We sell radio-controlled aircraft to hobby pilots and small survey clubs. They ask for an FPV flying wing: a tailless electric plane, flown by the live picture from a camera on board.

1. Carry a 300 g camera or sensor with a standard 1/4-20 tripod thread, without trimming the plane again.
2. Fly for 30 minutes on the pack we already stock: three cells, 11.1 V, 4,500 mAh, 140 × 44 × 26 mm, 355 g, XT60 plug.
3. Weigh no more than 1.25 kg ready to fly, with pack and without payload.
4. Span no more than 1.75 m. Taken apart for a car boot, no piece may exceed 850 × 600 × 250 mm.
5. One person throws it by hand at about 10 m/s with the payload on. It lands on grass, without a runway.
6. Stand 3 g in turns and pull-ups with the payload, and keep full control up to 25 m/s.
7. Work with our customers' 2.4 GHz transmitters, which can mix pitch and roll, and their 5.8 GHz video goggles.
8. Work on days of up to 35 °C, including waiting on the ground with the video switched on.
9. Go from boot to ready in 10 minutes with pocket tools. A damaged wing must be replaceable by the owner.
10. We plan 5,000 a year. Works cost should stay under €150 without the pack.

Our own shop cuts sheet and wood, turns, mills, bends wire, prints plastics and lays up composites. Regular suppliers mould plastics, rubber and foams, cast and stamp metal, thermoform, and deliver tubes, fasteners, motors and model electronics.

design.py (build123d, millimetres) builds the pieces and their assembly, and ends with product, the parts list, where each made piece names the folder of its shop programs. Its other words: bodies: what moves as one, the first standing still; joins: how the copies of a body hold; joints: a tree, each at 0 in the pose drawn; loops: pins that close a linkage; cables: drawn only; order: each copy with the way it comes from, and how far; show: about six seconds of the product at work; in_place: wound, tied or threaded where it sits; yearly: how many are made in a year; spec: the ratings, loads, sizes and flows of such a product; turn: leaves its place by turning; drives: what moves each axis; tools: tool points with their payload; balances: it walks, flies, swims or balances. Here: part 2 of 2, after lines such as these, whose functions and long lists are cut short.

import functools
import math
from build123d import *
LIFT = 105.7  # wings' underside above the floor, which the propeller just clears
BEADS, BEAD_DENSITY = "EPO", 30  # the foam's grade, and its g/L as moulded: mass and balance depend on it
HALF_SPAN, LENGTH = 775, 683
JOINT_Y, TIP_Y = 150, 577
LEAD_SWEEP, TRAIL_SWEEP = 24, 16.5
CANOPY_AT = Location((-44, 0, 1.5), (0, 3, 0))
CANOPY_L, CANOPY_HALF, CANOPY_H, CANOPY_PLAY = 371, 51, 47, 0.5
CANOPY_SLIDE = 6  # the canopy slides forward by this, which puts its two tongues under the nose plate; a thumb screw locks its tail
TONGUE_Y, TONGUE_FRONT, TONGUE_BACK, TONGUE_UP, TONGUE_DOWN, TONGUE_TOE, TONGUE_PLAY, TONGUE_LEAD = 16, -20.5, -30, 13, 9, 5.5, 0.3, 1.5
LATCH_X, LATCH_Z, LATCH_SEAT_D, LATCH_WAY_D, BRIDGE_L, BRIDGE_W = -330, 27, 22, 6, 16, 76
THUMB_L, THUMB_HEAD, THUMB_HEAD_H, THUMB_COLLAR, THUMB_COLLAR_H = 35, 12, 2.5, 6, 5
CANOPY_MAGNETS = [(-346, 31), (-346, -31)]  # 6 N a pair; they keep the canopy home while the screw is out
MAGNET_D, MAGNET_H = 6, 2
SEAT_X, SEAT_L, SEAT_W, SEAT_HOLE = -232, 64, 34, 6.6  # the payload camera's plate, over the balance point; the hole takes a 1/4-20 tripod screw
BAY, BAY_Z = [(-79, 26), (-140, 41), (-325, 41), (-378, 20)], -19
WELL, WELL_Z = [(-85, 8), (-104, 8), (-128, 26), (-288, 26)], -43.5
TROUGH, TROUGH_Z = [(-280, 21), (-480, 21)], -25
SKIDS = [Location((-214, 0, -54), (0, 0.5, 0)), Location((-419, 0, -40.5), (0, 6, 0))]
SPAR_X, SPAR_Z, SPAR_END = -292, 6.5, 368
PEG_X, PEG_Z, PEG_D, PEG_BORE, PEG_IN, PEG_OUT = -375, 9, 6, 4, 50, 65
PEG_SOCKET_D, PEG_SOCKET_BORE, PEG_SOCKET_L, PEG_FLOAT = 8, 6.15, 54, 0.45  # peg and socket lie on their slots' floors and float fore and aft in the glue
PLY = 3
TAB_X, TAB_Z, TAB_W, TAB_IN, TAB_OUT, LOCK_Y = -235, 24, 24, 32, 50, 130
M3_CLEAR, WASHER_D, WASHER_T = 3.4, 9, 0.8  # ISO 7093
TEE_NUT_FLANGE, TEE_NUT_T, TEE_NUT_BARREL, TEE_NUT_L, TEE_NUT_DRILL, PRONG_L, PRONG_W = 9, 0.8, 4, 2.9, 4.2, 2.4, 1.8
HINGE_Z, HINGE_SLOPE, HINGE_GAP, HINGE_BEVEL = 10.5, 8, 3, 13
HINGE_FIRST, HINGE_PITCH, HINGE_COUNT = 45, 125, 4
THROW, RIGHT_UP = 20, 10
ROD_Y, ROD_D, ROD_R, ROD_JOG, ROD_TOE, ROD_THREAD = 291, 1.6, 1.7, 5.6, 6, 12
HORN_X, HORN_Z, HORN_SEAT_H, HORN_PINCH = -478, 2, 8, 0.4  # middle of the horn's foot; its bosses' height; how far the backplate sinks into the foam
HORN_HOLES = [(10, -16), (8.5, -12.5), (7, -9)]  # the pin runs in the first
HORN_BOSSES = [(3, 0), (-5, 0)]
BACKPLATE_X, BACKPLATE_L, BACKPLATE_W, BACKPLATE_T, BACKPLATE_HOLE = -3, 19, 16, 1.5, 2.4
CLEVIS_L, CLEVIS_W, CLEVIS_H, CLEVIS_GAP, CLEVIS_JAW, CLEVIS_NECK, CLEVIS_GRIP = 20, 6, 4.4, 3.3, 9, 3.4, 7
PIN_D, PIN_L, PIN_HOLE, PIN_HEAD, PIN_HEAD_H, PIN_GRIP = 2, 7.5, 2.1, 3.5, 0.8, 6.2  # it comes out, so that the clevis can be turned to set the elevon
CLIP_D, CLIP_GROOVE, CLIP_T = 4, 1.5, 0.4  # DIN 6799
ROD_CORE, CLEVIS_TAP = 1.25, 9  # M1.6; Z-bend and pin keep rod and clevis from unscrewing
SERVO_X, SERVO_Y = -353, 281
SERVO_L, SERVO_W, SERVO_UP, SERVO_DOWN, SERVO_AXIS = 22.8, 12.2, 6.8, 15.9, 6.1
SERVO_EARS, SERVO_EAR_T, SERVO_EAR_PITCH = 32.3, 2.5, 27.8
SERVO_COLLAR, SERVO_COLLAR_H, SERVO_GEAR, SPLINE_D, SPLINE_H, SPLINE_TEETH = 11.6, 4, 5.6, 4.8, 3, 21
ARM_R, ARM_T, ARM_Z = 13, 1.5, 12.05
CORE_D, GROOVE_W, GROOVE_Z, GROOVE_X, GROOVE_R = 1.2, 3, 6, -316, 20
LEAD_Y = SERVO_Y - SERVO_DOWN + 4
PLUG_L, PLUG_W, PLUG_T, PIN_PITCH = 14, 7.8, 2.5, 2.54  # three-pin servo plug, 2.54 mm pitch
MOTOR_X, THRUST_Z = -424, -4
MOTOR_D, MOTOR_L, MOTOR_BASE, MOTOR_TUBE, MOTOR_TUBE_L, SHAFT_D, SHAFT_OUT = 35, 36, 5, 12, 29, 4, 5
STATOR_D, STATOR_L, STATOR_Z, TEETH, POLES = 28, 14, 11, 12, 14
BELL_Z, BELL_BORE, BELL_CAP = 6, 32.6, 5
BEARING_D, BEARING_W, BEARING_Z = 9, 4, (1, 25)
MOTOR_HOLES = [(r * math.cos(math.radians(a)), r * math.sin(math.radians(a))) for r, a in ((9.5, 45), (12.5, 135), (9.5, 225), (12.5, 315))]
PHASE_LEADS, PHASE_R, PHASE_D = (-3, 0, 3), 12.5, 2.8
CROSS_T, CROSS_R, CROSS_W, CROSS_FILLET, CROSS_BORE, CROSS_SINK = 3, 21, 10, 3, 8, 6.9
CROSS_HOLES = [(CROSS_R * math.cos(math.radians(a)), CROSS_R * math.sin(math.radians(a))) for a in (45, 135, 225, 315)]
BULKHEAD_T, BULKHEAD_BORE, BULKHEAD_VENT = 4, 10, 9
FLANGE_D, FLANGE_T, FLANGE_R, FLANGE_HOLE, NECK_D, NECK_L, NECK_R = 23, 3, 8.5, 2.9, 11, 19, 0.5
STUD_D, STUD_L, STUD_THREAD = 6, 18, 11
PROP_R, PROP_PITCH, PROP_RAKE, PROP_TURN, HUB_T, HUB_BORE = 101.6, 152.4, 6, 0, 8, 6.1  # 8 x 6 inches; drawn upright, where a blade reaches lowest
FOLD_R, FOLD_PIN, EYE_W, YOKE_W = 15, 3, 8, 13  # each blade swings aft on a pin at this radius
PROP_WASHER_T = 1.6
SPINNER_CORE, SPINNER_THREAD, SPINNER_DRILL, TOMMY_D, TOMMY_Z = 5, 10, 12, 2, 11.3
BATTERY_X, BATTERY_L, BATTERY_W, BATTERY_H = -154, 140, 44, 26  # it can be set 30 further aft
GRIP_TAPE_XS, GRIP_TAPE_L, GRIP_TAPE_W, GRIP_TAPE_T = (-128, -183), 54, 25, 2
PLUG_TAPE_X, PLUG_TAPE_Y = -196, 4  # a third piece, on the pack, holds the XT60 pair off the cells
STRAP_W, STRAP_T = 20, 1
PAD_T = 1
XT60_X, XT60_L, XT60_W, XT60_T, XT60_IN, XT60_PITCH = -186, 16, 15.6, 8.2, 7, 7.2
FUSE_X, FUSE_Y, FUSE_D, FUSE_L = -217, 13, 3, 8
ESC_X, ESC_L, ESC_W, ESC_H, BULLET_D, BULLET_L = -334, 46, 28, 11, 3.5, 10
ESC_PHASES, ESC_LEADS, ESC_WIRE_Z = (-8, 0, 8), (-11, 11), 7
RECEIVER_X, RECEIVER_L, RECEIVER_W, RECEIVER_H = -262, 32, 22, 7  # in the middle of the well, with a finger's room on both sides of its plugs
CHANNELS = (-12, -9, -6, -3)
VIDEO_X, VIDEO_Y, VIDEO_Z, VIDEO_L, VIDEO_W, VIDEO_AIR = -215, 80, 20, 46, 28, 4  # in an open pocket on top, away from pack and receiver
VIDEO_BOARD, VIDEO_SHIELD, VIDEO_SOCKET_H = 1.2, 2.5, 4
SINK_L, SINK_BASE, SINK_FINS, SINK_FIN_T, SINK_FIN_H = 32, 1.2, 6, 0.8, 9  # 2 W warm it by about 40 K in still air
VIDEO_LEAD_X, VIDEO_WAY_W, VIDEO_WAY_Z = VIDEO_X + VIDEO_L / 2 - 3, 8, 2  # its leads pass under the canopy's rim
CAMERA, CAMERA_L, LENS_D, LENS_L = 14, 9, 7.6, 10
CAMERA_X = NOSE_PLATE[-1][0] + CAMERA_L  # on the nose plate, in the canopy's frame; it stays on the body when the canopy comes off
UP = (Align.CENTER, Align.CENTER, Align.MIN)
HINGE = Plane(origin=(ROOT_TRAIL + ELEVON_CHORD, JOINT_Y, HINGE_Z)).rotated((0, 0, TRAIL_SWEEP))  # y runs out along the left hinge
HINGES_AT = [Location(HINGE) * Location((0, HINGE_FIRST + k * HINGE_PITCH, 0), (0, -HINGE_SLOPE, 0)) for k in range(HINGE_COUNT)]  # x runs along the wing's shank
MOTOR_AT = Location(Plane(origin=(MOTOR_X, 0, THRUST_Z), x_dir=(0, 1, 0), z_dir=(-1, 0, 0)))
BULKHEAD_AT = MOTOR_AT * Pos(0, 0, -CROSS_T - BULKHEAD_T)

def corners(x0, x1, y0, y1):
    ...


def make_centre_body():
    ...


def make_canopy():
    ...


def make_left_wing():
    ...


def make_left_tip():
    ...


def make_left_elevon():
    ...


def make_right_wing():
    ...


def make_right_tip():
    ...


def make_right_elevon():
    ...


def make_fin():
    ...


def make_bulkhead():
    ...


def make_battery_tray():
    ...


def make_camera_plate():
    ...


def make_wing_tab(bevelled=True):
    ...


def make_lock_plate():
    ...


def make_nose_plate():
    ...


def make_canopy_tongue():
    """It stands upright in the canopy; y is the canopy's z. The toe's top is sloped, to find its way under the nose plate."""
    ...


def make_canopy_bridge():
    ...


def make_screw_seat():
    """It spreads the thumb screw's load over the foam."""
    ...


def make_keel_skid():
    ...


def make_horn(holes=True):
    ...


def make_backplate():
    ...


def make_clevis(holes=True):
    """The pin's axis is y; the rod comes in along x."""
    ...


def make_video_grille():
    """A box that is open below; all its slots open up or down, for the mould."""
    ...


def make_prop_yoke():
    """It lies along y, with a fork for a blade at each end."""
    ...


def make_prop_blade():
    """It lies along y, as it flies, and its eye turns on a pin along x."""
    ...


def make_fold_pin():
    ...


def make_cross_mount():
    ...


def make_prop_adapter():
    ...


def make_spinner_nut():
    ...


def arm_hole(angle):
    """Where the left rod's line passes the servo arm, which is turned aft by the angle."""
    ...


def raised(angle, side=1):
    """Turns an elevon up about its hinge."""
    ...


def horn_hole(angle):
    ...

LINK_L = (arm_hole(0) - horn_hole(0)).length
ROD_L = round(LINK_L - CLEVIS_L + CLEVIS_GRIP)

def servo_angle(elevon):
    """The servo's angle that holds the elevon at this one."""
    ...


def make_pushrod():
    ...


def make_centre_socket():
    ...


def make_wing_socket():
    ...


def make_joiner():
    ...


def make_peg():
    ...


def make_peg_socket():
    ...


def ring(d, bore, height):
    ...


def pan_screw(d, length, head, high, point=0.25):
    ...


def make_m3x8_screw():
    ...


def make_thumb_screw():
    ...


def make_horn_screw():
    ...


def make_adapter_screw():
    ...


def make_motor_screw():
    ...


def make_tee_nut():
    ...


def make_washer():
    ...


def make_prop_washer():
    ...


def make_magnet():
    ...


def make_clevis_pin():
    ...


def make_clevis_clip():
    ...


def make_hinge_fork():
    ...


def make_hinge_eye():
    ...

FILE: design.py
# Bought: servo

def make_servo_case():
    middle = SERVO_AXIS - SERVO_L / 2
    with BuildPart() as case:
        with BuildSketch(Plane.XY.offset(-SERVO_DOWN)):
            with Locations((middle, 0)):
                RectangleRounded(SERVO_L, SERVO_W, 0.6)
        extrude(amount=SERVO_DOWN + SERVO_UP)
        for z in (3.6, -10.2):  # seams between gear cover, middle and floor
            with BuildSketch(Plane.XY.offset(z)):
                with Locations((middle, 0)):
                    Rectangle(SERVO_L + 1, SERVO_W + 1)
                    Rectangle(SERVO_L - 0.5, SERVO_W - 0.5, mode=Mode.SUBTRACT)
            extrude(amount=0.25, mode=Mode.SUBTRACT)
        with BuildSketch():
            with Locations((middle, 0)):
                RectangleRounded(SERVO_EARS, SERVO_W, 1)
                with GridLocations(SERVO_EAR_PITCH, 0, 2, 1):
                    Circle(1, mode=Mode.SUBTRACT)
        extrude(amount=SERVO_EAR_T)
        with BuildSketch(Plane.XY.offset(SERVO_UP)):
            Circle(SERVO_COLLAR / 2)
            with Locations((-SERVO_COLLAR / 2 - 0.8, 0)):
                Circle(SERVO_GEAR / 2)
        extrude(amount=SERVO_COLLAR_H - 0.5)
        with Locations((0, 0, SERVO_UP + SERVO_COLLAR_H)):
            Hole(SPLINE_D / 2 + 0.04, 4)
    return case.part


def spline_shape(play):
    with BuildSketch() as shape:
        Circle(SPLINE_D / 2 + play)
        with PolarLocations(SPLINE_D / 2, SPLINE_TEETH):
            Rectangle(0.5 - 2 * play, 0.3 - 2 * play, mode=Mode.SUBTRACT)
    return shape.sketch


def make_servo_output():
    top = SERVO_UP + SERVO_COLLAR_H
    with BuildPart() as output:
        with Locations((0, 0, SERVO_UP + 0.05)):
            Cylinder(SPLINE_D / 2, SERVO_COLLAR_H - 0.05, align=UP)
        with BuildSketch(Plane.XY.offset(top)):
            add(spline_shape(0))
        extrude(amount=SPLINE_H - 1)
        with Locations((0, 0, top + SPLINE_H - 1)):
            Hole(1, 4.5)
    return output.part


def make_servo_arm():
    top = SERVO_UP + SERVO_COLLAR_H
    with BuildPart() as arm:
        with Locations((0, 0, top)):
            Cylinder(3.6, SPLINE_H, align=UP)
        with BuildSketch(Plane.XY.offset(ARM_Z)):
            with BuildLine():
                CenterArc((0, 0), 3, 0, 360)
                CenterArc((0, ARM_R), 2.2, 0, 360)
            make_hull()
            with Locations((0, ARM_R)):
                Circle(ROD_D / 2 + 0.1, mode=Mode.SUBTRACT)
            with Locations((0, ARM_R - 3), (0, ARM_R - 6)):
                Circle(0.5, mode=Mode.SUBTRACT)
        extrude(amount=ARM_T)
        with BuildSketch(Plane.XY.offset(top)):
            add(spline_shape(0))
        extrude(amount=SPLINE_H - 1, mode=Mode.SUBTRACT)
        Cylinder(1.1, 40, mode=Mode.SUBTRACT)
    return arm.part


def make_arm_screw():
    return pan_screw(2, 5, 4, 1.6)


# Bought: motor

def make_motor_base():
    with BuildPart() as base:
        with BuildSketch():
            Circle(MOTOR_D / 2)
            with PolarLocations(PHASE_R, 4):
                RectangleRounded(6, 10, 1.5, mode=Mode.SUBTRACT)
        extrude(amount=MOTOR_BASE)
        chamfer(base.edges().group_by(Axis.Z)[0].sort_by(SortBy.LENGTH)[-1], 1)
        Cylinder(MOTOR_TUBE / 2, MOTOR_TUBE_L, align=UP)
        Cylinder(BEARING_D / 2 - 0.8, MOTOR_TUBE_L, align=UP, mode=Mode.SUBTRACT)
        for z in (0, BEARING_Z[1]):
            with Locations((0, 0, z)):
                Cylinder(BEARING_D / 2, BEARING_W + BEARING_Z[0], align=UP, mode=Mode.SUBTRACT)
        with Locations(*MOTOR_HOLES):
            Cylinder(1.5, MOTOR_BASE, align=UP, mode=Mode.SUBTRACT)
    return base.part


def make_motor_stator():
    with BuildPart() as stator:
        with BuildSketch(Plane.XY.offset(STATOR_Z)):
            Circle(STATOR_D / 2)
            Circle(STATOR_D / 2 - 1, mode=Mode.SUBTRACT)
            with PolarLocations(STATOR_D / 2, TEETH, 180 / TEETH):
                Rectangle(4, 1.6, mode=Mode.SUBTRACT)
            with PolarLocations(10.2, TEETH):
                Rectangle(6.4, 2)
            Circle(MOTOR_TUBE / 2 + 1.6)
            Circle(MOTOR_TUBE / 2, mode=Mode.SUBTRACT)
        extrude(amount=STATOR_L)
    return stator.part


def make_motor_windings():
    with BuildPart() as coil:
        with BuildSketch(Plane.YZ.offset(8.2)):
            with Locations((0, STATOR_Z + STATOR_L / 2)):
                RectangleRounded(4.1, STATOR_L + 5, 2)
                Rectangle(2, STATOR_L, mode=Mode.SUBTRACT)
        extrude(amount=4.5)
    with BuildPart() as windings:
        with BuildSketch(Plane.XY.offset(STATOR_Z - 3.5)):  # the links from coil to coil
            Circle(PHASE_R + 0.5)
            Circle(9, mode=Mode.SUBTRACT)
        extrude(amount=1.5)
        with PolarLocations(0, TEETH):
            add(coil.part)
    return windings.part


def make_motor_bearing():
    with BuildPart() as bearing:  # 684 ZZ
        add(ring(BEARING_D, SHAFT_D + 0.02, BEARING_W))
        with Locations((0, 0, 0), (0, 0, BEARING_W - 0.2)):
            add(ring(BEARING_D - 1.4, SHAFT_D + 1.6, 0.2), mode=Mode.SUBTRACT)
    return bearing.part


def make_motor_bell():
    cap = MOTOR_L - BELL_CAP
    with BuildPart() as bell:
        with BuildSketch(Plane.XZ):
            Polygon((SHAFT_D / 2, MOTOR_TUBE_L + 0.05), (2.8, MOTOR_TUBE_L + 0.05), (2.8, cap), (BELL_BORE / 2, cap), (BELL_BORE / 2, BELL_Z), (MOTOR_D / 2, BELL_Z),
                    (MOTOR_D / 2, cap + 1), (FLANGE_D / 2 + 1, MOTOR_L), (SHAFT_D / 2, MOTOR_L), align=None)
        revolve(axis=Axis.Z)
        with Locations((0, 0, MOTOR_L)):
            with PolarLocations(FLANGE_R, 4):
                Hole(1.25, BELL_CAP)
            with PolarLocations(PHASE_R, 4, 45):  # cooling air
                Hole(3, BELL_CAP)
    return bell.part


def make_motor_magnet():
    with BuildPart() as magnet:
        with BuildSketch(Plane.XZ):
            Polygon(*corners(STATOR_D / 2 + 0.3, BELL_BORE / 2, STATOR_Z, STATOR_Z + STATOR_L), align=None)
        revolve(axis=Axis.Z, revolution_arc=20)
    return magnet.part


def make_motor_shaft():
    with BuildPart() as shaft:
        with Locations((0, 0, -1)):
            Cylinder(SHAFT_D / 2, MOTOR_L + SHAFT_OUT + 1, align=UP)
        chamfer(shaft.edges().filter_by(GeomType.CIRCLE), 0.3)
        with Locations((0, 0, BEARING_Z[0] - 0.65)):
            add(ring(SHAFT_D + 1, 3.2, 0.6), mode=Mode.SUBTRACT)
    return shaft.part


def make_motor_clip():
    with BuildPart() as clip:
        with BuildSketch(Plane.XY.offset(BEARING_Z[0] - 0.65)):
            Circle(3.5)
            Circle(1.6, mode=Mode.SUBTRACT)
            with Locations((3, 0)):
                Rectangle(6, 2.7, mode=Mode.SUBTRACT)
        extrude(amount=0.6)
    return clip.part


# Bought: battery and electronics

def make_battery():
    with BuildPart() as pack:
        Box(BATTERY_L, BATTERY_W, BATTERY_H, align=UP)
        fillet(pack.edges(), 2.5)
        with Locations((BATTERY_L / 2 - 25, 14, BATTERY_H)):  # balance lead and its plug
            Box(30, 5, 1.3, align=UP)
            with Locations((-18, 0)):
                Box(7.5, 10, 4, align=UP)
    return pack.part


def make_grip_tape():
    with BuildPart() as tape:
        Box(GRIP_TAPE_L, GRIP_TAPE_W, GRIP_TAPE_T, align=UP)
    return tape.part


def make_fuse():
    with BuildPart() as fuse:
        Cylinder(FUSE_D / 2, FUSE_L, rotation=(0, 90, 0))
        fillet(fuse.edges().filter_by(GeomType.CIRCLE), 0.6)
    return fuse.part


def make_strap():
    stack = PLY + GRIP_TAPE_T + BATTERY_H
    with BuildPart() as strap:
        with BuildSketch(Plane.YZ):
            with Locations((0, stack / 2)):
                RectangleRounded(BATTERY_W + 2 * STRAP_T, stack + 2 * STRAP_T, 2)
                RectangleRounded(BATTERY_W, stack, 1, mode=Mode.SUBTRACT)
        extrude(amount=STRAP_W / 2, both=True)
    return strap.part


def xt60_shape(inset):
    """The XT60 section, with two corners cut off so that it can't be reversed."""
    with BuildSketch() as shape:
        Rectangle(XT60_T - 2 * inset, XT60_W - 2 * inset)
        chamfer(shape.vertices().group_by(Axis.Y)[-1], 2.4 - inset / 2)
    return shape.sketch


def make_xt60_plug():
    with BuildPart() as plug:
        with BuildSketch(Plane.YZ):
            add(xt60_shape(0))
        extrude(amount=-XT60_L)
        with BuildSketch(Plane.YZ):
            add(xt60_shape(0.9))
            with GridLocations(0, XT60_PITCH, 1, 2):
                Circle(BULLET_D / 2, mode=Mode.SUBTRACT)
        extrude(amount=-XT60_IN, mode=Mode.SUBTRACT)
    return plug.part


def make_xt60_socket():
    with BuildPart() as socket:
        with BuildSketch(Plane.YZ):
            add(xt60_shape(0))
        extrude(amount=XT60_L - XT60_IN)
        with BuildSketch(Plane.YZ):
            add(xt60_shape(0.9))
            with GridLocations(0, XT60_PITCH, 1, 2):
                Circle(BULLET_D / 2, mode=Mode.SUBTRACT)
        extrude(amount=-XT60_IN)
    return socket.part


def make_controller_board():
    with BuildPart() as board:
        with Locations((0, 0, 4)):
            Box(ESC_L + 4, ESC_W - 2, 1.6, align=UP)
        with Locations((0, 0, 1)):  # processor and 5 V regulator
            with GridLocations(20, 0, 2, 1):
                Box(12, 12, 3, align=UP)
        with Locations((0, 0, 5.6)):
            with GridLocations(7, 8, 6, 3):  # the bridge's transistors
                Box(5, 6, 1, align=UP)
        with BuildSketch(Plane.YZ.offset(ESC_L / 2 + 1)):  # capacitors
            with Locations((-4.2, ESC_WIRE_Z - 1.5), (4.2, ESC_WIRE_Z - 1.5)):
                Circle(4)
        extrude(amount=13)
        with BuildSketch(Plane.YZ.offset(-ESC_L / 2 - 1)):  # bullet sockets
            with Locations(*[(y, ESC_WIRE_Z) for y in ESC_PHASES]):
                Circle(BULLET_D / 2 + 0.6)
                Circle(BULLET_D / 2, mode=Mode.SUBTRACT)
        extrude(amount=-8)
    return board.part


def make_controller_sink():
    with BuildPart() as sink:
        with BuildSketch(Plane.YZ.offset(-ESC_L / 2 + 2)):
            with Locations((0, 7.1)):
                Rectangle(ESC_W - 4, 1)
            with Locations((0, 8.8)), GridLocations(3.25, 0, 8, 1):
                Rectangle(1, 2.4)
        extrude(amount=ESC_L - 4)
    return sink.part


def make_controller_sleeve():
    with BuildPart() as sleeve:
        with BuildSketch(Plane.YZ):
            with Locations((0, ESC_H / 2)):
                RectangleRounded(ESC_W, ESC_H, 2)
                RectangleRounded(ESC_W - 2, ESC_H - 2, 0.5, mode=Mode.SUBTRACT)
        extrude(amount=ESC_L / 2, both=True)
    return sleeve.part


def make_bullet_plug():
    with BuildPart() as plug:
        with BuildSketch(Plane.YZ):
            Circle(BULLET_D / 2)
        extrude(amount=6)
        with BuildSketch(Plane.YZ):
            Circle(BULLET_D / 2 + 0.6)
        extrude(amount=6 - BULLET_L - 2)
    return plug.part


def pins():
    with BuildSketch() as shape:
        with GridLocations(0, PIN_PITCH, 1, 3):
            Circle(0.35)
    return shape.sketch


def make_receiver():
    with BuildPart() as receiver:
        Box(RECEIVER_L, RECEIVER_W, RECEIVER_H, align=UP)
        fillet(receiver.edges().filter_by(Axis.Z), 2)
        with BuildSketch(Plane.XY.offset(RECEIVER_H)):
            with Locations(*[(x, 0) for x in CHANNELS]):
                add(pins())
        extrude(amount=6)
        with Locations((8, 5, RECEIVER_H)):  # binding button
            Cylinder(1.5, 1, align=UP)
        with BuildSketch(Plane.YZ.offset(RECEIVER_L / 2)):  # quarter-wave aerial
            with Locations((6, 3)):
                Circle(0.6)
        extrude(amount=31)
    return receiver.part


def make_servo_plug():
    with BuildPart() as plug:
        Box(PLUG_T, PLUG_W, PLUG_L, align=UP)
        chamfer(plug.edges().filter_by(Axis.Z).group_by(Axis.X)[-1], 0.6)  # key
        with BuildSketch():
            add(pins())
        extrude(amount=6.5, mode=Mode.SUBTRACT)
    return plug.part


def make_video_transmitter():
    with BuildPart() as board:
        Box(VIDEO_L, VIDEO_W, VIDEO_BOARD, align=UP)
        with Locations((0, 0, VIDEO_BOARD)):  # shield
            Box(SINK_L - 4, VIDEO_W - 4, VIDEO_SHIELD, align=UP)
        with Locations((VIDEO_LEAD_X - VIDEO_X, 0, VIDEO_BOARD)):  # socket for supply and camera
            Box(6, 12, VIDEO_SOCKET_H, align=UP)
        with Locations((-VIDEO_L / 2 + 3, 0, VIDEO_BOARD)):  # aerial socket
            Cylinder(2, VIDEO_SOCKET_H, align=UP)
    return board.part


def make_video_sink():
    with BuildPart() as sink:
        with BuildSketch(Plane.YZ):
            Rectangle(VIDEO_W, SINK_BASE, align=(Align.CENTER, Align.MIN))
            with GridLocations((VIDEO_W - SINK_FIN_T) / (SINK_FINS - 1), 0, SINK_FINS, 1):
                Rectangle(SINK_FIN_T, SINK_BASE + SINK_FIN_H, align=(Align.CENTER, Align.MIN))
        extrude(amount=SINK_L / 2, both=True)
    return sink.part


def make_camera():
    with BuildPart() as camera:
        with BuildSketch(Plane.YZ):
            RectangleRounded(CAMERA, CAMERA, 1.5)
        extrude(amount=-CAMERA_L)
        with BuildSketch(Plane.YZ):
            Circle(LENS_D / 2)
        extrude(amount=LENS_L)
        with Locations(Plane.YZ.offset(LENS_L)):
            Hole(LENS_D / 2 - 1.2, 0.6)
    return camera.part


def make_pad():
    with BuildPart() as pad:
        Box(25, 18, PAD_T, align=UP)
    return pad.part


# Places

AIR = Pos(0, 0, LIFT)
SIDES = (1, -1)  # left, right
POSE = {1: 0, -1: RIGHT_UP}
ELEVON_AT = {s: AIR * raised(POSE[s], s) for s in SIDES}
HORN_AT = {s: ELEVON_AT[s] * Pos(HORN_X, s * ROD_Y, HORN_Z) for s in SIDES}
SERVO_AT = {s: AIR * Location(Plane((SERVO_X, s * SERVO_Y, SERVO_W / 2), x_dir=(1, 0, 0), z_dir=(0, s, 0))) for s in SIDES}
ARM_AT = {s: SERVO_AT[s] * Rot(0, 0, s * servo_angle(POSE[s]) + 90 * (1 - s)) for s in SIDES}
MOTOR = AIR * MOTOR_AT
ROTOR = MOTOR * Rot(0, 0, PROP_TURN)
PROP_AT = ROTOR * Pos(0, 0, MOTOR_L + NECK_L + HUB_T / 2)
BLADES_AT = [PROP_AT, PROP_AT * Rot(0, 0, 180)]
TRAY_Z = BAY_Z + PLY
PACK_TOP = TRAY_Z + GRIP_TAPE_T + BATTERY_H
XT60_Z, FUSE_Z = (PACK_TOP + GRIP_TAPE_T + h / 2 for h in (XT60_T, FUSE_D))
XT60_AT = AIR * Pos(XT60_X, 0, XT60_Z) * Rot(90, 0, 0)
ESC_AT = AIR * Pos(ESC_X, 0, TROUGH_Z + PAD_T)
RECEIVER_AT = AIR * Pos(RECEIVER_X, 0, WELL_Z + PAD_T)
VIDEO_AT = AIR * Pos(VIDEO_X, VIDEO_Y, VIDEO_Z + PAD_T)
LID_AT = AIR * CANOPY_AT
CAMERA_AT = CANOPY_AT * Pos(CAMERA_X, 0, CAMERA / 2)
FLIP = Rot(180, 0, 0)


def sided(point, side):
    return Vector(point.X, side * point.Y, point.Z)


def rod_at(side):
    start, end = sided(arm_hole(servo_angle(POSE[side])), side), sided(horn_hole(POSE[side]), side)
    return AIR * Location(Plane(start, x_dir=start - end, z_dir=(start - end).cross(Vector(0, side, 0))))


def hinge_at(at, side):
    plane = Plane(at)
    return Location(Plane(sided(plane.origin, side), x_dir=sided(plane.x_dir, side), z_dir=sided(plane.z_dir, side)))


FORKS_AT = {s: [AIR * hinge_at(at, s) for at in HINGES_AT] for s in SIDES}
EYES_AT = {s: [ELEVON_AT[s] * hinge_at(at, s) for at in HINGES_AT] for s in SIDES}
ROD_AT = {s: rod_at(s) for s in SIDES}
CLEVIS_AT = {s: ROD_AT[s] * Pos(-LINK_L, 0, 0) for s in SIDES}

if __name__ == "__main__":
    fin, skid, magnet, tee_nut, pad = make_fin(), make_keel_skid(), make_magnet(), make_tee_nut(), make_pad()
    fork, eye = make_hinge_fork(), make_hinge_eye()
    assembly = Compound(children=[
        AIR * make_centre_body(),  # Centre body-1
        LID_AT * make_canopy(),  # Canopy-1
        AIR * make_left_wing(),  # Left wing-1
        AIR * make_right_wing(),  # Right wing-1
        AIR * make_left_tip(),  # Left tip-1
        AIR * make_right_tip(),  # Right tip-1
        ELEVON_AT[1] * make_left_elevon(),  # Left elevon-1
        ELEVON_AT[-1] * make_right_elevon(),  # Right elevon-1
        *[AIR * Pos(0, s * JOINT_Y, 0) * fin for s in SIDES],  # Fin
        *[at * fork for s in SIDES for at in FORKS_AT[s]],  # Hinge fork
        *[at * eye for s in SIDES for at in EYES_AT[s]],  # Hinge eye
        *[AIR * at * skid for at in SKIDS],  # Keel skid
        AIR * Pos(SPAR_X, 0, SPAR_Z) * make_centre_socket(),  # Centre socket-1
        *[AIR * Pos(SPAR_X, s * (JOINT_Y + SPAR_END + 1) / 2, SPAR_Z) * make_wing_socket() for s in SIDES],  # Wing socket
        AIR * Pos(SPAR_X, 0, SPAR_Z) * make_joiner(),  # Joiner-1
        *[AIR * Pos(PEG_X, s * (JOINT_Y + (PEG_OUT - PEG_IN) / 2), PEG_Z) * make_peg() for s in SIDES],  # Peg
        *[AIR * Pos(PEG_X, s * (JOINT_Y - PEG_SOCKET_L / 2 - 0.5), PEG_Z) * make_peg_socket() for s in SIDES],  # Peg socket
        *[AIR * Location((TAB_X, s * JOINT_Y, TAB_Z), (0, 0, 90 * (1 - s))) * make_wing_tab() for s in SIDES],  # Wing tab
        *[AIR * Pos(TAB_X, s * LOCK_Y, TAB_Z - PLY) * make_lock_plate() for s in SIDES],  # Lock plate
        *[AIR * Pos(TAB_X, s * LOCK_Y, TAB_Z - PLY) * FLIP * tee_nut for s in SIDES],  # Tee nut
        *[AIR * Pos(TAB_X, s * LOCK_Y, TAB_Z + PLY) * make_washer() for s in SIDES],  # Lock washer
        *[AIR * Pos(TAB_X, s * LOCK_Y, TAB_Z + PLY + WASHER_T) * make_m3x8_screw() for s in SIDES],  # Lock screw
        *[LID_AT * Pos(x, y, z) * magnet for z in (-MAGNET_H, 0) for x, y in CANOPY_MAGNETS],  # Magnet
        LID_AT * Pos(SEAT_X, 0, CANOPY_H - PLY) * make_camera_plate(),  # Camera plate-1
        LID_AT * Pos(0, 0, -PLY) * make_nose_plate(),  # Nose plate-1
        *[LID_AT * Location((0, s * TONGUE_Y + PLY / 2, 0), (90, 0, 0)) * make_canopy_tongue() for s in SIDES],  # Canopy tongue
        LID_AT * Pos(LATCH_X, 0, -PLY) * make_canopy_bridge(),  # Canopy bridge-1
        LID_AT * Pos(LATCH_X, 0, LATCH_Z) * make_screw_seat(),  # Screw seat-1
        LID_AT * Pos(LATCH_X, 0, LATCH_Z + PLY) * make_thumb_screw(),  # Thumb screw-1
        *[at * make_servo_case() for at in SERVO_AT.values()],  # Servo case
        *[at * make_servo_output() for at in ARM_AT.values()],  # Servo output
        *[at * make_servo_arm() for at in ARM_AT.values()],  # Servo arm
        *[at * Pos(0, 0, SERVO_UP + SERVO_COLLAR_H + SPLINE_H) * make_arm_screw() for at in ARM_AT.values()],  # Arm screw
        *[at * make_pushrod() for at in ROD_AT.values()],  # Pushrod
        *[at * make_clevis() for at in CLEVIS_AT.values()],  # Clevis
        *[at * Location((0, CLEVIS_W / 2, 0), (-90, 0, 0)) * make_clevis_pin() for at in CLEVIS_AT.values()],  # Clevis pin
        *[at * Location((0, CLEVIS_W / 2 - PIN_GRIP - CLIP_T, 0), (-90, 0, 0)) * make_clevis_clip() for at in CLEVIS_AT.values()],  # Clevis clip
        *[at * make_horn() for at in HORN_AT.values()],  # Horn
        *[at * Pos(0, 0, HORN_SEAT_H) * make_backplate() for at in HORN_AT.values()],  # Backplate
        *[at * Pos(x, y, HORN_SEAT_H + BACKPLATE_T) * make_horn_screw() for at in HORN_AT.values() for x, y in HORN_BOSSES],  # Horn screw
        AIR * BULKHEAD_AT * make_bulkhead(),  # Bulkhead-1
        *[AIR * BULKHEAD_AT * Pos(x, y) * FLIP * tee_nut for x, y in CROSS_HOLES],  # Tee nut
        LID_AT * Pos(LATCH_X, 0, -PLY) * FLIP * tee_nut,  # Tee nut-7
        MOTOR * Pos(0, 0, -CROSS_T) * make_cross_mount(),  # Cross mount-1
        *[MOTOR * Pos(x, y) * make_m3x8_screw() for x, y in CROSS_HOLES],  # Mount screw
        *[MOTOR * Pos(x, y, 0.09 - CROSS_T) * FLIP * make_motor_screw() for x, y in MOTOR_HOLES],  # Motor screw
        MOTOR * make_motor_base(),  # Motor base-1
        MOTOR * make_motor_stator(),  # Motor stator-1
        MOTOR * make_motor_windings(),  # Motor windings-1
        *[MOTOR * Pos(0, 0, z) * make_motor_bearing() for z in BEARING_Z],  # Motor bearing
        ROTOR * make_motor_bell(),  # Motor bell-1
        *[ROTOR * Rot(0, 0, 360 * k / POLES) * make_motor_magnet() for k in range(POLES)],  # Motor magnet
        ROTOR * make_motor_shaft(),  # Motor shaft-1
        ROTOR * make_motor_clip(),  # Motor clip-1
        ROTOR * Pos(0, 0, MOTOR_L) * make_prop_adapter(),  # Prop adapter-1
        *[ROTOR * Rot(0, 0, a) * Pos(FLANGE_R, 0, MOTOR_L + FLANGE_T) * make_adapter_screw() for a in range(0, 360, 90)],  # Adapter screw
        PROP_AT * make_prop_yoke(),  # Prop yoke-1
        *[at * make_prop_blade() for at in BLADES_AT],  # Prop blade
        *[at * Pos(0, FOLD_R, 0) * make_fold_pin() for at in BLADES_AT],  # Fold pin
        ROTOR * Pos(0, 0, MOTOR_L + NECK_L + HUB_T) * make_prop_washer(),  # Prop washer-1
        ROTOR * Pos(0, 0, MOTOR_L + NECK_L + HUB_T + PROP_WASHER_T) * make_spinner_nut(),  # Spinner nut-1
        AIR * Pos(0, 0, BAY_Z) * make_battery_tray(),  # Battery tray-1
        *[AIR * Pos(x, 0, TRAY_Z) * make_grip_tape() for x in GRIP_TAPE_XS],  # Grip tape
        AIR * Pos(PLUG_TAPE_X, PLUG_TAPE_Y, PACK_TOP) * make_grip_tape(),  # Grip tape-3
        AIR * Pos(BATTERY_X, 0, TRAY_Z + GRIP_TAPE_T) * make_battery(),  # Battery-1
        AIR * Pos(BATTERY_X, 0, BAY_Z) * make_strap(),  # Strap-1
        AIR * Pos(FUSE_X, FUSE_Y, FUSE_Z) * make_fuse(),  # Fuse-1
        XT60_AT * make_xt60_plug(),  # Supply plug-1
        XT60_AT * make_xt60_socket(),  # Battery socket-1
        ESC_AT * make_controller_board(),  # Controller board-1
        ESC_AT * make_controller_sink(),  # Controller heat sink-1
        ESC_AT * make_controller_sleeve(),  # Controller sleeve-1
        *[ESC_AT * Pos(-ESC_L / 2 - 9, y, ESC_WIRE_Z) * make_bullet_plug() for y in ESC_PHASES],  # Bullet plug
        RECEIVER_AT * make_receiver(),  # Receiver-1
        *[RECEIVER_AT * Pos(x, 0, RECEIVER_H) * make_servo_plug() for x in CHANNELS[:3]],  # Servo plug
        VIDEO_AT * make_video_transmitter(),  # Video transmitter-1
        VIDEO_AT * Pos(0, 0, VIDEO_BOARD + VIDEO_SHIELD) * make_video_sink(),  # Video heat sink-1
        AIR * Pos(VIDEO_X, VIDEO_Y, VIDEO_Z) * make_video_grille(),  # Video grille-1
        AIR * CAMERA_AT * make_camera(),  # Camera-1
        *[at * Pos(0, 0, -PAD_T) * pad for at in (ESC_AT, RECEIVER_AT, VIDEO_AT)],  # Pad
    ])


# The product

def xyz(at, x=0, y=0, z=0):
    """A point of a placed piece."""
    return [round(v, 3) for v in (at * Pos(x, y, z)).position]


def way(at, x, y, z):
    """A direction of a placed piece."""
    return [round(v, 5) for v in (at * Pos(x, y, z)).position - at.position]


def made(folder, material, finish, **more):
    return {"folder": folder, "material": material, "finish": finish, **more}


def moulded(folder, finish="white plastic"):
    """A piece of bead foam. "foam" is the nearest stock name for the grade, and five times as heavy"""
    return made(folder, "foam", finish, grade=f"{BEADS} bead foam", density_g_per_l=BEAD_DENSITY)


def bought(name, material, finish, grams, **more):
    return {"bought": name, "material": material, "finish": finish, "grams": grams, **more}


def thread(male, d, pitch, start, end, **more):
    return {"male": male, "d": d, "pitch": pitch, "from": list(start), "to": list(end), **more}


def copies(name, *numbers):
    return [f"{name}-{n}" for n in numbers]


def put(names, *source, travel=40):
    step = {"put": names if isinstance(names, list) else [names]}
    return {**step, "from": list(source), "travel": travel} if source else step


def cable(d, finish, *points):
    """Each point is a place on the airframe and the cable's direction there."""
    return {"d": d, "finish": finish, "through": [["frame", xyz(AIR, *p[:3]), list(p[3:])] for p in points]}


def ribbon(colours, across, *points):
    """A flat lead: its cores lie side by side, at first in the direction across."""
    across, cores = Vector(across), [[] for _ in colours]
    for p in points:
        ahead = Vector(p[3:]).normalized()
        across = (across - ahead * across.dot(ahead)).normalized()
        for k, core in enumerate(cores):
            core.append((*(Vector(p[:3]) + across * CORE_D * (k - (len(colours) - 1) / 2)), *p[3:]))
    return [cable(CORE_D, f"{colour} rubber", *core) for colour, core in zip(colours, cores)]


def servo_lead(s, channel):
    """Unbroken from the servo along the groove, through the finger recess and the slot under the spar, to a slack loop over the receiver."""
    x = RECEIVER_X + channel
    return ribbon(["black"] * 3, (0, 0, 1), (SERVO_X + SERVO_AXIS, s * LEAD_Y, 3.5, 1, -s * 0.13, -0.1), (GROOVE_X - 17.4, s * (LEAD_Y - 1.8), 1, 1, -s * 0.13, 0),
                  (GROOVE_X, s * (LEAD_Y - 21.6), 1, 0, -s, 0), (GROOVE_X, s * JOINT_Y, 1, 0, -s, 0), (GROOVE_X, s * 103, -2, 0, -s, -0.1),
                  (GROOVE_X + 9, s * 84, -4, 0.7, -s * 0.7, -0.1), (SPAR_X, s * 62, -6, 0, -s, 0), (SPAR_X, s * 42, -6, 0, -s, 0),
                  (SPAR_X + 12, s * 32, 0, 0.7, 0, 0.7), (x, s * 24, 24, 0, -s * 0.8, 0.6), (x, s * 2, 10, 0, -s * 0.3, -1), (x, 0, PLUG_TOP, 0, 0, -1))


def supply_leads(finish, k):
    """From the pack to the XT60 pair, and on to the controller round the side of the receiver's plugs."""
    y, esc_y, esc_z, front = k * XT60_PITCH / 2, ESC_LEADS[k > 0], TROUGH_Z + PAD_T + ESC_WIRE_Z, ESC_X + ESC_L / 2 + 2
    return [cable(3.4, finish, (BATTERY_X + 55, y, PACK_TOP, -0.8, 0, 0.6), (BATTERY_X + 25, y, XT60_Z, -1, 0, 0), (XT60_X + XT60_L - XT60_IN, y, XT60_Z, -1, 0, 0)),
            cable(3.4, finish, (XT60_X - XT60_L, y, XT60_Z, -1, 0, 0), (-228, y, XT60_Z, -1, 0, 0), (-258, k * 23, 6, -0.8, k * 0.2, -0.6),
                  (SPAR_X + 4, k * 19, -12, -1, -k * 0.4, -0.3), (front, esc_y, esc_z, -1, 0, 0))]


def video_way(x, y, z):
    """Out of the bay under the canopy's rim at height z, and down into the transmitter's socket; x and y keep the cores apart."""
    x, top = VIDEO_LEAD_X + x, VIDEO_Z + PAD_T + VIDEO_BOARD + VIDEO_SOCKET_H
    return [(x, BAY[1][1] + 2, z, 0, 1, 0), (x, CANOPY_HALF + 2, z, 0, 1, 0), (x, VIDEO_Y - VIDEO_W / 2 - z / 2, VIDEO_Z, 0, 0, 1),
            (x, VIDEO_Y - 8, top + 7, 0, 1, 0), (x, VIDEO_Y + y, top, 0, 0, -1)]


def hinges(piece, n, numbers=range(HINGE_COUNT)):
    return copies(piece, *((n - 1) * HINGE_COUNT + k + 1 for k in numbers))


def wing_steps(n, s, name):
    pushrod, elevon = ROD_AT[s], ELEVON_AT[s]
    return {"group": f"{name} panel", "steps": [
        put(f"{name.title()} wing-1"), put(f"Wing socket-{n}", 0, 0, -1), put([f"Peg-{n}", f"Wing tab-{n}"], 0, 0, 1), put(f"{name.title()} tip-1", 0, 0, 1),
        {"group": f"{name} flap", "steps": [put(f"{name.title()} elevon-1"), put(f"Horn-{n}", *way(elevon, 0, 0, -1)), put(f"Backplate-{n}", *way(elevon, 0, 0, 1)),
                                            put(copies("Horn screw", 2 * n - 1, 2 * n), *way(elevon, 0, 0, 1)),
                                            *[put(hinges("Hinge eye", n, [k]) + hinges("Hinge fork", n, [k]), *way(at, 1, 0, 0)) for k, at in enumerate(EYES_AT[s])]]},
        put(f"@{name} flap", *way(FORKS_AT[s][0], -1, 0, 0), travel=90),
        {"group": f"{name} servo", "steps": [
            put([f"Servo case-{n}", f"Servo output-{n}"]),
            {"group": f"{name} linkage", "steps": [put(f"Pushrod-{n}"), {"put": [f"Servo arm-{n}"], "along": f"Pushrod-{n}"}, put(f"Clevis-{n}", *way(pushrod, -1, 0, 0))]},
            put(f"@{name} linkage", 0, s, 0), put(f"Arm screw-{n}", 0, s, 0)]},
        put(f"@{name} servo", 0, 0, -1), put(f"Clevis pin-{n}", *way(pushrod, 0, 1, 0), travel=10), put(f"Clevis clip-{n}", *way(pushrod, -1, 0, 0), travel=6)]}


SERVO = "hobby servo micro 9 g, plastic gears, 0.15 N m, 5 V 0.7 A"
OUTRUNNER = "brushless outrunner motor 2814, 1250 KV, 11.1 V 35 A"
CONTROLLER = "brushless speed controller 50 A, 11.1 V, with 5 V 3 A regulator, brake, current limit and low-voltage cut-off"
CARBON = ("carbon fibre", "black plastic")
TRANSMITTER = "video transmitter module 5.8 GHz 200 mW, 11.1 V 0.2 A, with heat sink and 5 V output"
PINNED_HINGE = "pinned nylon hinge with round barbed shanks, 2.5 x 48"
FOLDING_PROP = "folding propeller 8 x 6 with yoke, glass-filled nylon, balanced, 6 mm bore"
HANDS = ((1, 1, "left"), (2, -1, "right"))
MOTOR_FIXED = ["Motor base-1", "Motor stator-1", "Motor windings-1", *copies("Motor bearing", 1, 2)]
MOTOR_TURNING = ["Motor bell-1", "Motor shaft-1", "Motor clip-1", *copies("Motor magnet", *range(1, POLES + 1))]
BODY, LID = "Centre body-1", way(CANOPY_AT, 0, 0, 1)
UNDER_LID, PLUG_TOP = way(CANOPY_AT, 0, 0, -1), WELL_Z + PAD_T + RECEIVER_H + PLUG_L
LEVER = (HINGE_Z - HORN_Z - HORN_HOLES[0][1]) * math.cos(math.radians(TRAIL_SWEEP)) / ARM_R  # servo to elevon, about 1.8 to 1

product = {
    "name": "FPV flying wing",
    "yearly": 5000,
    "pieces": {
        "Centre body": moulded("centre_body"),
        "Canopy": moulded("canopy", "dark grey plastic"),
        "Left wing": moulded("left_wing"),
        "Right wing": moulded("right_wing"),
        "Left tip": moulded("left_tip"),
        "Right tip": moulded("right_tip"),
        "Left elevon": moulded("left_elevon"),
        "Right elevon": moulded("right_elevon"),
        "Fin": moulded("fin"),
        "Keel skid": made("keel_skid", "PA6", "black plastic"),
        "Horn": made("horn", "PA6", "black plastic"),
        "Backplate": made("backplate", "PA6", "black plastic"),
        "Video grille": made("video_grille", "PA6", "black plastic"),
        "Clevis": made("clevis", "PA6", "white plastic", threads=[thread(False, ROD_D, 0.35, (CLEVIS_L, 0, 0), (CLEVIS_L - CLEVIS_TAP, 0, 0))]),
        "Bulkhead": made("bulkhead", "plywood", "plywood"),
        "Battery tray": made("battery_tray", "plywood", "plywood"),
        "Camera plate": made("camera_plate", "plywood", "plywood"),
        "Wing tab": made("wing_tab", "plywood", "plywood"),
        "Lock plate": made("lock_plate", "plywood", "plywood"),
        "Nose plate": made("nose_plate", "plywood", "plywood"),
        "Canopy tongue": made("canopy_tongue", "plywood", "plywood"),
        "Canopy bridge": made("canopy_bridge", "plywood", "plywood"),
        "Screw seat": made("screw_seat", "plywood", "plywood"),
        "Pushrod": made("pushrod", "stainless steel 304", "stainless steel", threads=[thread(True, ROD_D, 0.35, (-ROD_L, 0, 0), (ROD_THREAD - ROD_L, 0, 0))]),
        "Prop yoke": bought(FOLDING_PROP, "PA6-GF30", "black plastic", 3.4),
        "Prop blade": bought(FOLDING_PROP, "PA6-GF30", "black plastic", 4.6),
        "Fold pin": bought(FOLDING_PROP, "hardened steel", "steel", 0.7),
        "Cross mount": bought("aluminium cross mount, 19 x 25 inside, 42 across its arms", "aluminium", "aluminium", 6),
        "Prop adapter": bought("long bolt-on propeller adapter, M6 left-hand", "aluminium", "aluminium", 8,
                               threads=[thread(True, STUD_D, 1, (0, 0, NECK_L + STUD_L), (0, 0, NECK_L + STUD_L - STUD_THREAD), left=True)]),

        "Spinner nut": bought("spinner nut M6 left-hand", "aluminium", "aluminium", 4, threads=[thread(False, STUD_D, 1, (0, 0, 0), (0, 0, SPINNER_THREAD), left=True)]),
        "Hinge fork": bought(PINNED_HINGE, "PA6", "white plastic", 0.12),
        "Hinge eye": bought(PINNED_HINGE, "PA6", "white plastic", 0.12),
        "Centre socket": bought("carbon tube 10 x 8.15 x 299", *CARBON, 11.8),
        "Wing socket": bought("carbon tube 10 x 8.15 x 218", *CARBON, 8.6),
        "Joiner": bought("wrapped carbon tube 8 x 6 x 737", *CARBON, 24),
        "Peg": bought("carbon tube 6 x 4 x 115", *CARBON, 2.7),
        "Peg socket": bought("carbon tube 8 x 6.15 x 54", *CARBON, 1.7),
        "Tee nut": bought("tee nut M3 x 3.7, four prongs, steel", "mild steel", "zinc steel", 0.5, threads=[thread(False, 3, 0.5, (0, 0, -TEE_NUT_L), (0, 0, TEE_NUT_T))]),
        "Lock screw": {"bought": "ISO7045 M3x8"},
        "Lock washer": bought("large washer ISO7093 M3, 9 x 0.8", "mild steel", "zinc steel", 0.35),
        "Thumb screw": bought("knurled nylon thumb screw M3 x 35, head 12 x 7.5", "PA6", "black plastic", 0.8, threads=[thread(True, 3, 0.5, (0, 0, 0), (0, 0, -THUMB_L))]),
        "Mount screw": {"bought": "ISO7045 M3x8"},
        "Motor screw": {"bought": "ISO10642 M3x8"},
        "Adapter screw": {"bought": "ISO4762 M2.5x8"},
        "Horn screw": {"bought": "TAPPING 2.2x6.5"},
        "Arm screw": {"bought": "ISO7045 M2x5"},
        "Prop washer": {"bought": "ISO7089 M6"},
        "Clevis pin": bought("headed pin 2 x 7.5, grooved for an E-clip, steel", "mild steel", "zinc steel", 0.23),
        "Clevis clip": {"bought": "DIN6799 1.5"},
        "Magnet": {"bought": "MAGNET 6x2"},
        "Servo case": bought(SERVO, "PC", "#16307a plastic", 8.3),
        "Servo output": bought(SERVO, "acetal (POM)", "white plastic", 0.3, threads=[thread(False, 2, 0.4, (0, 0, SERVO_UP + SERVO_COLLAR_H + 2), (0, 0, SERVO_UP + SERVO_COLLAR_H - 2.5))]),
        "Servo arm": bought("single servo arm, 21-tooth spline, 13 mm", "acetal (POM)", "white plastic", 0.3),
        "Motor base": bought(OUTRUNNER, "aluminium", "black anodised", 13, threads=[thread(False, 3, 0.5, (x, y, 0), (x, y, MOTOR_BASE)) for x, y in MOTOR_HOLES]),
        "Motor stator": bought(OUTRUNNER, "electrical steel", "#3d7a4a paint", 28),
        "Motor windings": bought(OUTRUNNER, "copper", "copper", 22),
        "Motor bearing": bought(OUTRUNNER, "bearing steel", "steel", 1),
        "Motor bell": bought(OUTRUNNER, "aluminium and steel", "grey anodised", 24,
                             threads=[thread(False, 2.5, 0.45, xyz(Rot(0, 0, a), FLANGE_R, 0, MOTOR_L), xyz(Rot(0, 0, a), FLANGE_R, 0, MOTOR_L - BELL_CAP)) for a in range(0, 360, 90)]),
        "Motor magnet": bought(OUTRUNNER, "neodymium", "nickel", 1.1),
        "Motor shaft": bought(OUTRUNNER, "hardened steel", "steel", 4),
        "Motor clip": bought(OUTRUNNER, "spring steel", "blackened steel", 0.1),
        "Battery": bought("lithium polymer battery pack 3S, 11.1 V 4500 mAh 25C, with balance lead", "lithium polymer", "#3c1416 plastic", 355),
        "Strap": bought("hook-and-loop battery strap 20 x 200", "fabric", "black fabric", 3),
        "Grip tape": bought("self-adhesive hook-and-loop tape 54 x 25, both halves", "fabric", "black fabric", 1.1),
        "Fuse": bought("axial fuse 1 A, 32 V, sleeved", "ceramic", "green plastic", 0.3),
        "Battery socket": bought("XT60 socket, 60 A", "PA6", "yellow plastic", 3.5),
        "Supply plug": bought("XT60 plug, 60 A", "PA6", "yellow plastic", 3.5),
        "Controller board": bought(CONTROLLER, "FR4", "#1d5c34 plastic", 32),
        "Controller heat sink": bought(CONTROLLER, "aluminium", "aluminium", 5),
        "Controller sleeve": bought(CONTROLLER, "PVC", "red plastic", 3),
        "Bullet plug": bought("bullet plug 3.5 mm, 50 A, sleeved", "brass", "black plastic", 1),
        "Receiver": bought("radio receiver 2.4 GHz, 4 channels, 5 V 0.05 A, with failsafe", "ABS", "black plastic", 7),
        "Servo plug": bought("servo plug, 3 pins at 2.54 mm, 3 A", "PBT", "black plastic", 0.4),
        "Video transmitter": bought(TRANSMITTER, "FR4", "#1d5c34 plastic", 8),
        "Video heat sink": bought(TRANSMITTER, "aluminium", "black anodised", 6.5),
        "Camera": bought("FPV camera 14 x 14, 5 V 0.1 A", "ABS", "black plastic", 4),
        "Pad": bought("double-sided adhesive foam pad 25 x 18 x 1", "foam", "grey plastic", 0.1),
    },
    "bodies": {
        "frame": [BODY],
        "rotor": [*MOTOR_TURNING, "Prop adapter-1", *copies("Adapter screw", 1, 2, 3, 4), "Prop yoke-1", *copies("Fold pin", 1, 2), "Prop washer-1", "Spinner nut-1"],
        **{f"blade {n}": [f"Prop blade-{n}"] for n in (1, 2)},
        **{f"{name} elevon": [f"{name.title()} elevon-1", f"Horn-{n}", f"Backplate-{n}", *copies("Horn screw", 2 * n - 1, 2 * n), *hinges("Hinge eye", n)] for n, s, name in HANDS},
        **{f"{name} arm": [f"Servo output-{n}", f"Servo arm-{n}", f"Arm screw-{n}"] for n, s, name in HANDS},
        **{f"{name} rod": [f"Pushrod-{n}", f"Clevis-{n}", f"Clevis pin-{n}", f"Clevis clip-{n}"] for n, s, name in HANDS},
    },
    "joins": [
        *[[copy, BODY, "glue"] for copy in ["Centre socket-1", "Bulkhead-1", "Battery tray-1", "Nose plate-1", "Canopy bridge-1", "Video grille-1", *copies("Pad", 1, 2, 3),
                                            *[f"{piece}-{n}" for piece in ("Fin", "Keel skid", "Peg socket", "Lock plate", "Magnet") for n in (1, 2)]]],
        *[[copy, "Canopy-1", "glue"] for copy in ["Camera plate-1", "Screw seat-1", *copies("Canopy tongue", 1, 2), *copies("Magnet", 3, 4)]],
        *[[f"Magnet-{n}", f"Magnet-{n + 2}", "magnet"] for n in (1, 2)],
        *[[copy, f"{name.title()} wing-1", "glue"] for n, s, name in HANDS
          for copy in (f"{name.title()} tip-1", f"Wing socket-{n}", f"Peg-{n}", f"Wing tab-{n}", f"Servo case-{n}", *hinges("Hinge fork", n))],
        *[[copy, f"{name.title()} elevon-1", "glue"] for n, s, name in HANDS for copy in hinges("Hinge eye", n)],
        ["Camera-1", "Nose plate-1", "glue"], ["Tee nut-7", "Canopy bridge-1", "glue"],
        ["Spinner nut-1", "Prop adapter-1", "glue"],  # thread locker, since braking works to undo the nut; a tommy bar breaks it
        *[[f"Tee nut-{n}", f"Lock plate-{n}", "glue"] for n in (1, 2)],
        *[[f"Tee nut-{n}", "Bulkhead-1", "glue"] for n in (3, 4, 5, 6)],
        *[[f"{screw}-{n}", into, "glue"] for n in (1, 2, 3, 4)  # thread locker, which a driver breaks
          for screw, into in (("Adapter screw", "Motor bell-1"), ("Motor screw", "Motor base-1"), ("Mount screw", f"Tee nut-{n + 2}"))],
        ["Controller sleeve-1", "Pad-1", "glue"], ["Receiver-1", "Pad-2", "glue"], ["Video transmitter-1", "Pad-3", "glue"],
        *[[tape, "Battery tray-1", "glue"] for tape in copies("Grip tape", 1, 2)],
        ["Strap-1", "Battery-1", "tie"], ["Strap-1", "Battery tray-1", "tie"],  # the tape's hooks also keep the pack from sliding
        ["Grip tape-3", "Battery-1", "glue"], ["Supply plug-1", "Grip tape-3", "glue"],  # the tape parts at its hooks when the pack is changed
        ["Fuse-1", "Grip tape-3", "rests"],  # its short lead holds it beside the plug
        ["Battery socket-1", "Supply plug-1", "press"],  # this and the next two are plugs, which their sprung contacts hold and a hand parts
        *[[f"Bullet plug-{n}", "Controller board-1", "press"] for n in (1, 2, 3)],
        *[[f"Servo plug-{n}", "Receiver-1", "press"] for n in (1, 2, 3)],
    ],
    "joints": [
        {"name": "propeller", "type": "hinge", "on": "frame", "moves": "rotor", "at": xyz(MOTOR, z=MOTOR_L / 2), "axis": [1, 0, 0]},
        *[{"name": f"blade {n}", "type": "hinge", "on": "rotor", "moves": f"blade {n}", "at": xyz(at, 0, FOLD_R, 0), "axis": way(at, 1, 0, 0),
           "range": [0, 90]} for n, at in enumerate(BLADES_AT, 1)],  # the spin opens the blades, and the air folds them aft
        *[{"name": f"{name} elevon", "type": "hinge", "on": "frame", "moves": f"{name} elevon", "at": xyz(FORKS_AT[s][1]),
           "axis": way(AIR, s * HINGE.y_dir.X, HINGE.y_dir.Y, 0), "range": [-THROW - POSE[s], THROW - POSE[s]]} for n, s, name in HANDS],
        *[{"name": f"{name} servo", "type": "hinge", "on": "frame", "moves": f"{name} arm", "at": xyz(SERVO_AT[s], z=SERVO_UP + 2), "axis": [0, 1, 0],
           "range": [round(servo_angle(a) - servo_angle(POSE[s]), 1) for a in (-THROW, THROW)]} for n, s, name in HANDS],
        *[{"name": f"{name} rod", "type": "ball", "on": f"{name} arm", "moves": f"{name} rod", "at": xyz(ARM_AT[s], 0, ARM_R, ARM_Z + ARM_T / 2), "axis": [0, 1, 0],
           "range": {"tilt": [-3, 3], "lean": [-3, 3], "turn": [-60, 60]}} for n, s, name in HANDS],  # the Z-bend rocks in the arm's hole
    ],
    # The clevis pin rocks in the horn's hole, and the clevis gives on its thread
    "loops": [{"between": [f"{name} rod", f"{name} elevon"], "type": "ball", "at": xyz(CLEVIS_AT[s]), "axis": [0, 1, 0]} for n, s, name in HANDS],
    "drives": [
        {"joint": "propeller", "by": ["Motor stator-1", "Motor bell-1"], "rated": 0.19, "peak": 0.26, "speed": 72000},  # 7.6 mN m an ampere; 12000 rpm under load
        *[{"joint": f"{name} elevon", "by": [f"Servo case-{n}", f"Servo output-{n}"], "rated": round(0.05 * LEVER, 2), "peak": round(0.15 * LEVER, 2), "speed": round(500 / LEVER)} for n, s, name in HANDS],
    ],
    "tools": [{"on": "Camera plate-1", "at": xyz(LID_AT, SEAT_X, 0, CANOPY_H), "payload_kg": 0.3}],
    "balances": True,
    # 11.1 V, 35 A peak: battery, XT60 pair, 14 AWG pair, speed controller; three 16 AWG phases with bullet plugs to the motor, which has no encoder or brake.
    # As usual on such aircraft this rail has no fuse, since losing it loses control; the controller limits its current and cuts the motor at low voltage.
    # 11.1 V, 0.3 A: XT60 plug, 1 A fuse, two cores, video transmitter; its 5 V output and the video signal share one lead to the camera.
    # 5 V, 3 A: the controller's regulator, throttle lead, receiver; two channels go to the servos, 0.7 A each.
    # Before a wing comes off, its servo's plug is drawn from the receiver and led out through the slot under the spar.
    # Stop: the receiver cuts the throttle when the signal is lost; parting the XT60 pair isolates everything.
    "cables": [
        *supply_leads("red rubber", 1), *supply_leads("black rubber", -1),
        *[cable(PHASE_D, finish, (ESC_X - ESC_L / 2 - 15, y, TROUGH_Z + PAD_T + ESC_WIRE_Z, -1, 0, 0), (MOTOR_X + CROSS_T + BULKHEAD_T + 4, to, THRUST_Z + PHASE_R, -1, 0, 0),
                (MOTOR_X - STATOR_Z + 3.5, to, THRUST_Z + PHASE_R, -1, 0, 0)) for finish, y, to in zip(("red rubber", "yellow rubber", "black rubber"), ESC_PHASES, PHASE_LEADS)],
        *servo_lead(1, CHANNELS[1]), *servo_lead(-1, CHANNELS[2]),
        *ribbon(("brown", "red", "orange"), (0, 1, 0), (ESC_X + ESC_L / 2 + 2, 11, TROUGH_Z + PAD_T + 4.2, 1, 0, -0.1), (SPAR_X, 10, -20, 1, -0.2, 0.3), (SPAR_X + 11, 3, -11, 1, -0.4, 0),
                (RECEIVER_X + CHANNELS[0], 0, PLUG_TOP, 0, 0, -1)),
        cable(CORE_D, "red rubber", (XT60_X - XT60_L, XT60_PITCH / 2 + 2.6, XT60_Z, -0.8, 0.6, 0), (FUSE_X + FUSE_L / 2, FUSE_Y, FUSE_Z, -1, 0, 0)),
        cable(CORE_D, "red rubber", (FUSE_X - FUSE_L / 2, FUSE_Y, FUSE_Z, -1, 0, 0), (-222, 27, 12, 1, 0.3, -0.4), *video_way(-1.5, -2, 6)),
        cable(CORE_D, "black rubber", (XT60_X - XT60_L, -XT60_PITCH / 2, XT60_Z + 2.6, -0.9, 0.2, 0.4), (-211, 10, XT60_Z + 5, 0, 1, 0), (-206, 28, 14, 0.4, 0.6, -0.7), *video_way(1.5, -2, 6)),
        *ribbon(("black", "red", "yellow"), (0, 1, 0), (*xyz(CAMERA_AT, -CAMERA_L), -1, 0, 0), (-72, 0, 0, 0, 0, -1), (-82, 0, -16.5, -1, 0.1, 0), (-93, 19, -16.5, -0.5, 0.85, 0),
                (-108, 28, -12, -1, 0.2, 0.1), (VIDEO_LEAD_X + 14, 31, 2, -1, 0, 0.1), *video_way(0, 3, 3.5)),
        cable(1.8, "black rubber", *[(VIDEO_X - VIDEO_L / 2 + 3, VIDEO_Y, VIDEO_Z + PAD_T + VIDEO_BOARD + VIDEO_SOCKET_H + z, 0, 0, 1) for z in (0, 30)]),  # video aerial
    ],
    "order": [
        put(BODY), put(copies("Keel skid", 1, 2), 0, 0, -1), put(copies("Magnet", 1, 2) + ["Nose plate-1"], *LID),
        *[step for n in (1, 2) for step in ({"group": f"lock {n}", "steps": [put(f"Lock plate-{n}"), put(f"Tee nut-{n}", 0, 0, -1)]}, put(f"@lock {n}", 0, 0, 1))],
        put(copies("Fin", 1, 2), -1, 0, 0, travel=130),
        put("Camera-1", *LID), put(copies("Pad", 1, 2, 3), 0, 0, 1, travel=90), put("Receiver-1", 0, 0, 1, travel=90), put(["Video transmitter-1", "Video heat sink-1"], 0, 0, 1), put("Video grille-1", 0, 0, 1),
        put(["Controller board-1", "Controller heat sink-1", "Controller sleeve-1"], 0, 0, 1, travel=70),
        put("Servo plug-1", 0, 0, 1, travel=80), put("Battery tray-1", 0, 0, 1, travel=70), put(copies("Grip tape", 1, 2), 0, 0, 1, travel=70),
        put("Centre socket-1", 0, 1, 0, travel=320), put(copies("Peg socket", 1, 2), 0, 0, 1),
        {"group": "drive", "steps": [
            put("Bulkhead-1"), put(copies("Tee nut", 3, 4, 5, 6), 1, 0, 0),
            {"group": "motor", "steps": [put(MOTOR_FIXED + MOTOR_TURNING), put("Cross mount-1", 1, 0, 0), put(copies("Motor screw", 1, 2, 3, 4), 1, 0, 0)]},
            put("@motor", -1, 0, 0), put(copies("Mount screw", 1, 2, 3, 4), -1, 0, 0, travel=60),
            put("Prop adapter-1", -1, 0, 0), put(copies("Adapter screw", 1, 2, 3, 4), -1, 0, 0, travel=50)]},
        put("@drive", 0, 0, 1, travel=70), {"put": copies("Bullet plug", 1, 2, 3), "path": [[-8, 0, 0], [0, 0, 60]]},
        {"group": "bridge", "steps": [put("Canopy bridge-1"), put("Tee nut-7", *UNDER_LID)]}, put("@bridge", *LID),
        put("Joiner-1", 0, 1, 0, travel=540),
        *[step for n, s, name in HANDS for step in (
            wing_steps(n, s, name), put(f"@{name} panel", 0, s, 0, travel=230), put(f"Lock washer-{n}", 0, 0, 1), put(f"Lock screw-{n}", 0, 0, 1),
            put(f"Servo plug-{n + 1}", 0, 0, 1, travel=80))],
        put(["Prop yoke-1", *copies("Prop blade", 1, 2), *copies("Fold pin", 1, 2)], -1, 0, 0), put("Prop washer-1", -1, 0, 0), put("Spinner nut-1", -1, 0, 0),
        put("Battery-1", 0, 0, 1, travel=70), put("Grip tape-3", 0, 0, 1), {"put": ["Strap-1"], "in_place": "threaded"}, put(["Supply plug-1", "Fuse-1"], 0, 0, 1),
        {"put": ["Battery socket-1"], "path": [[8, 0, 0], [0, 0, 60]]},
        {"group": "canopy", "steps": [put("Canopy-1"), put(["Camera plate-1", "Screw seat-1"], *LID), put(copies("Magnet", 3, 4) + copies("Canopy tongue", 1, 2), *UNDER_LID)]},
        {"put": ["@canopy"], "path": [way(CANOPY_AT, -CANOPY_SLIDE, 0, 0), way(CANOPY_AT, 0, 0, 50)]}, put("Thumb screw-1", *LID, travel=50),
    ],
    "show": [
        {"move": {"propeller": 360 * (k + 1) ** 2 // 2, "left elevon": left, "right elevon": right - RIGHT_UP}, "seconds": 1, "steady": True}
        for k, (left, right) in enumerate([(0, 0), (18, 18), (-18, 18), (18, -18), (-15, -15), (0, RIGHT_UP)])] + [{"move": {"blade 1": 90, "blade 2": 90}, "seconds": 1, "steady": True}],
    "spec": {"size": [LENGTH, 2 * HALF_SPAN, None], "grams": 1110,  # an estimate, ready to fly with the 4500 mAh pack
             "volts": 11.1, "watts": 95, "run_hours": 0.5},  # mean power of a flight; 310 W and 9.5 N of thrust at full throttle
}
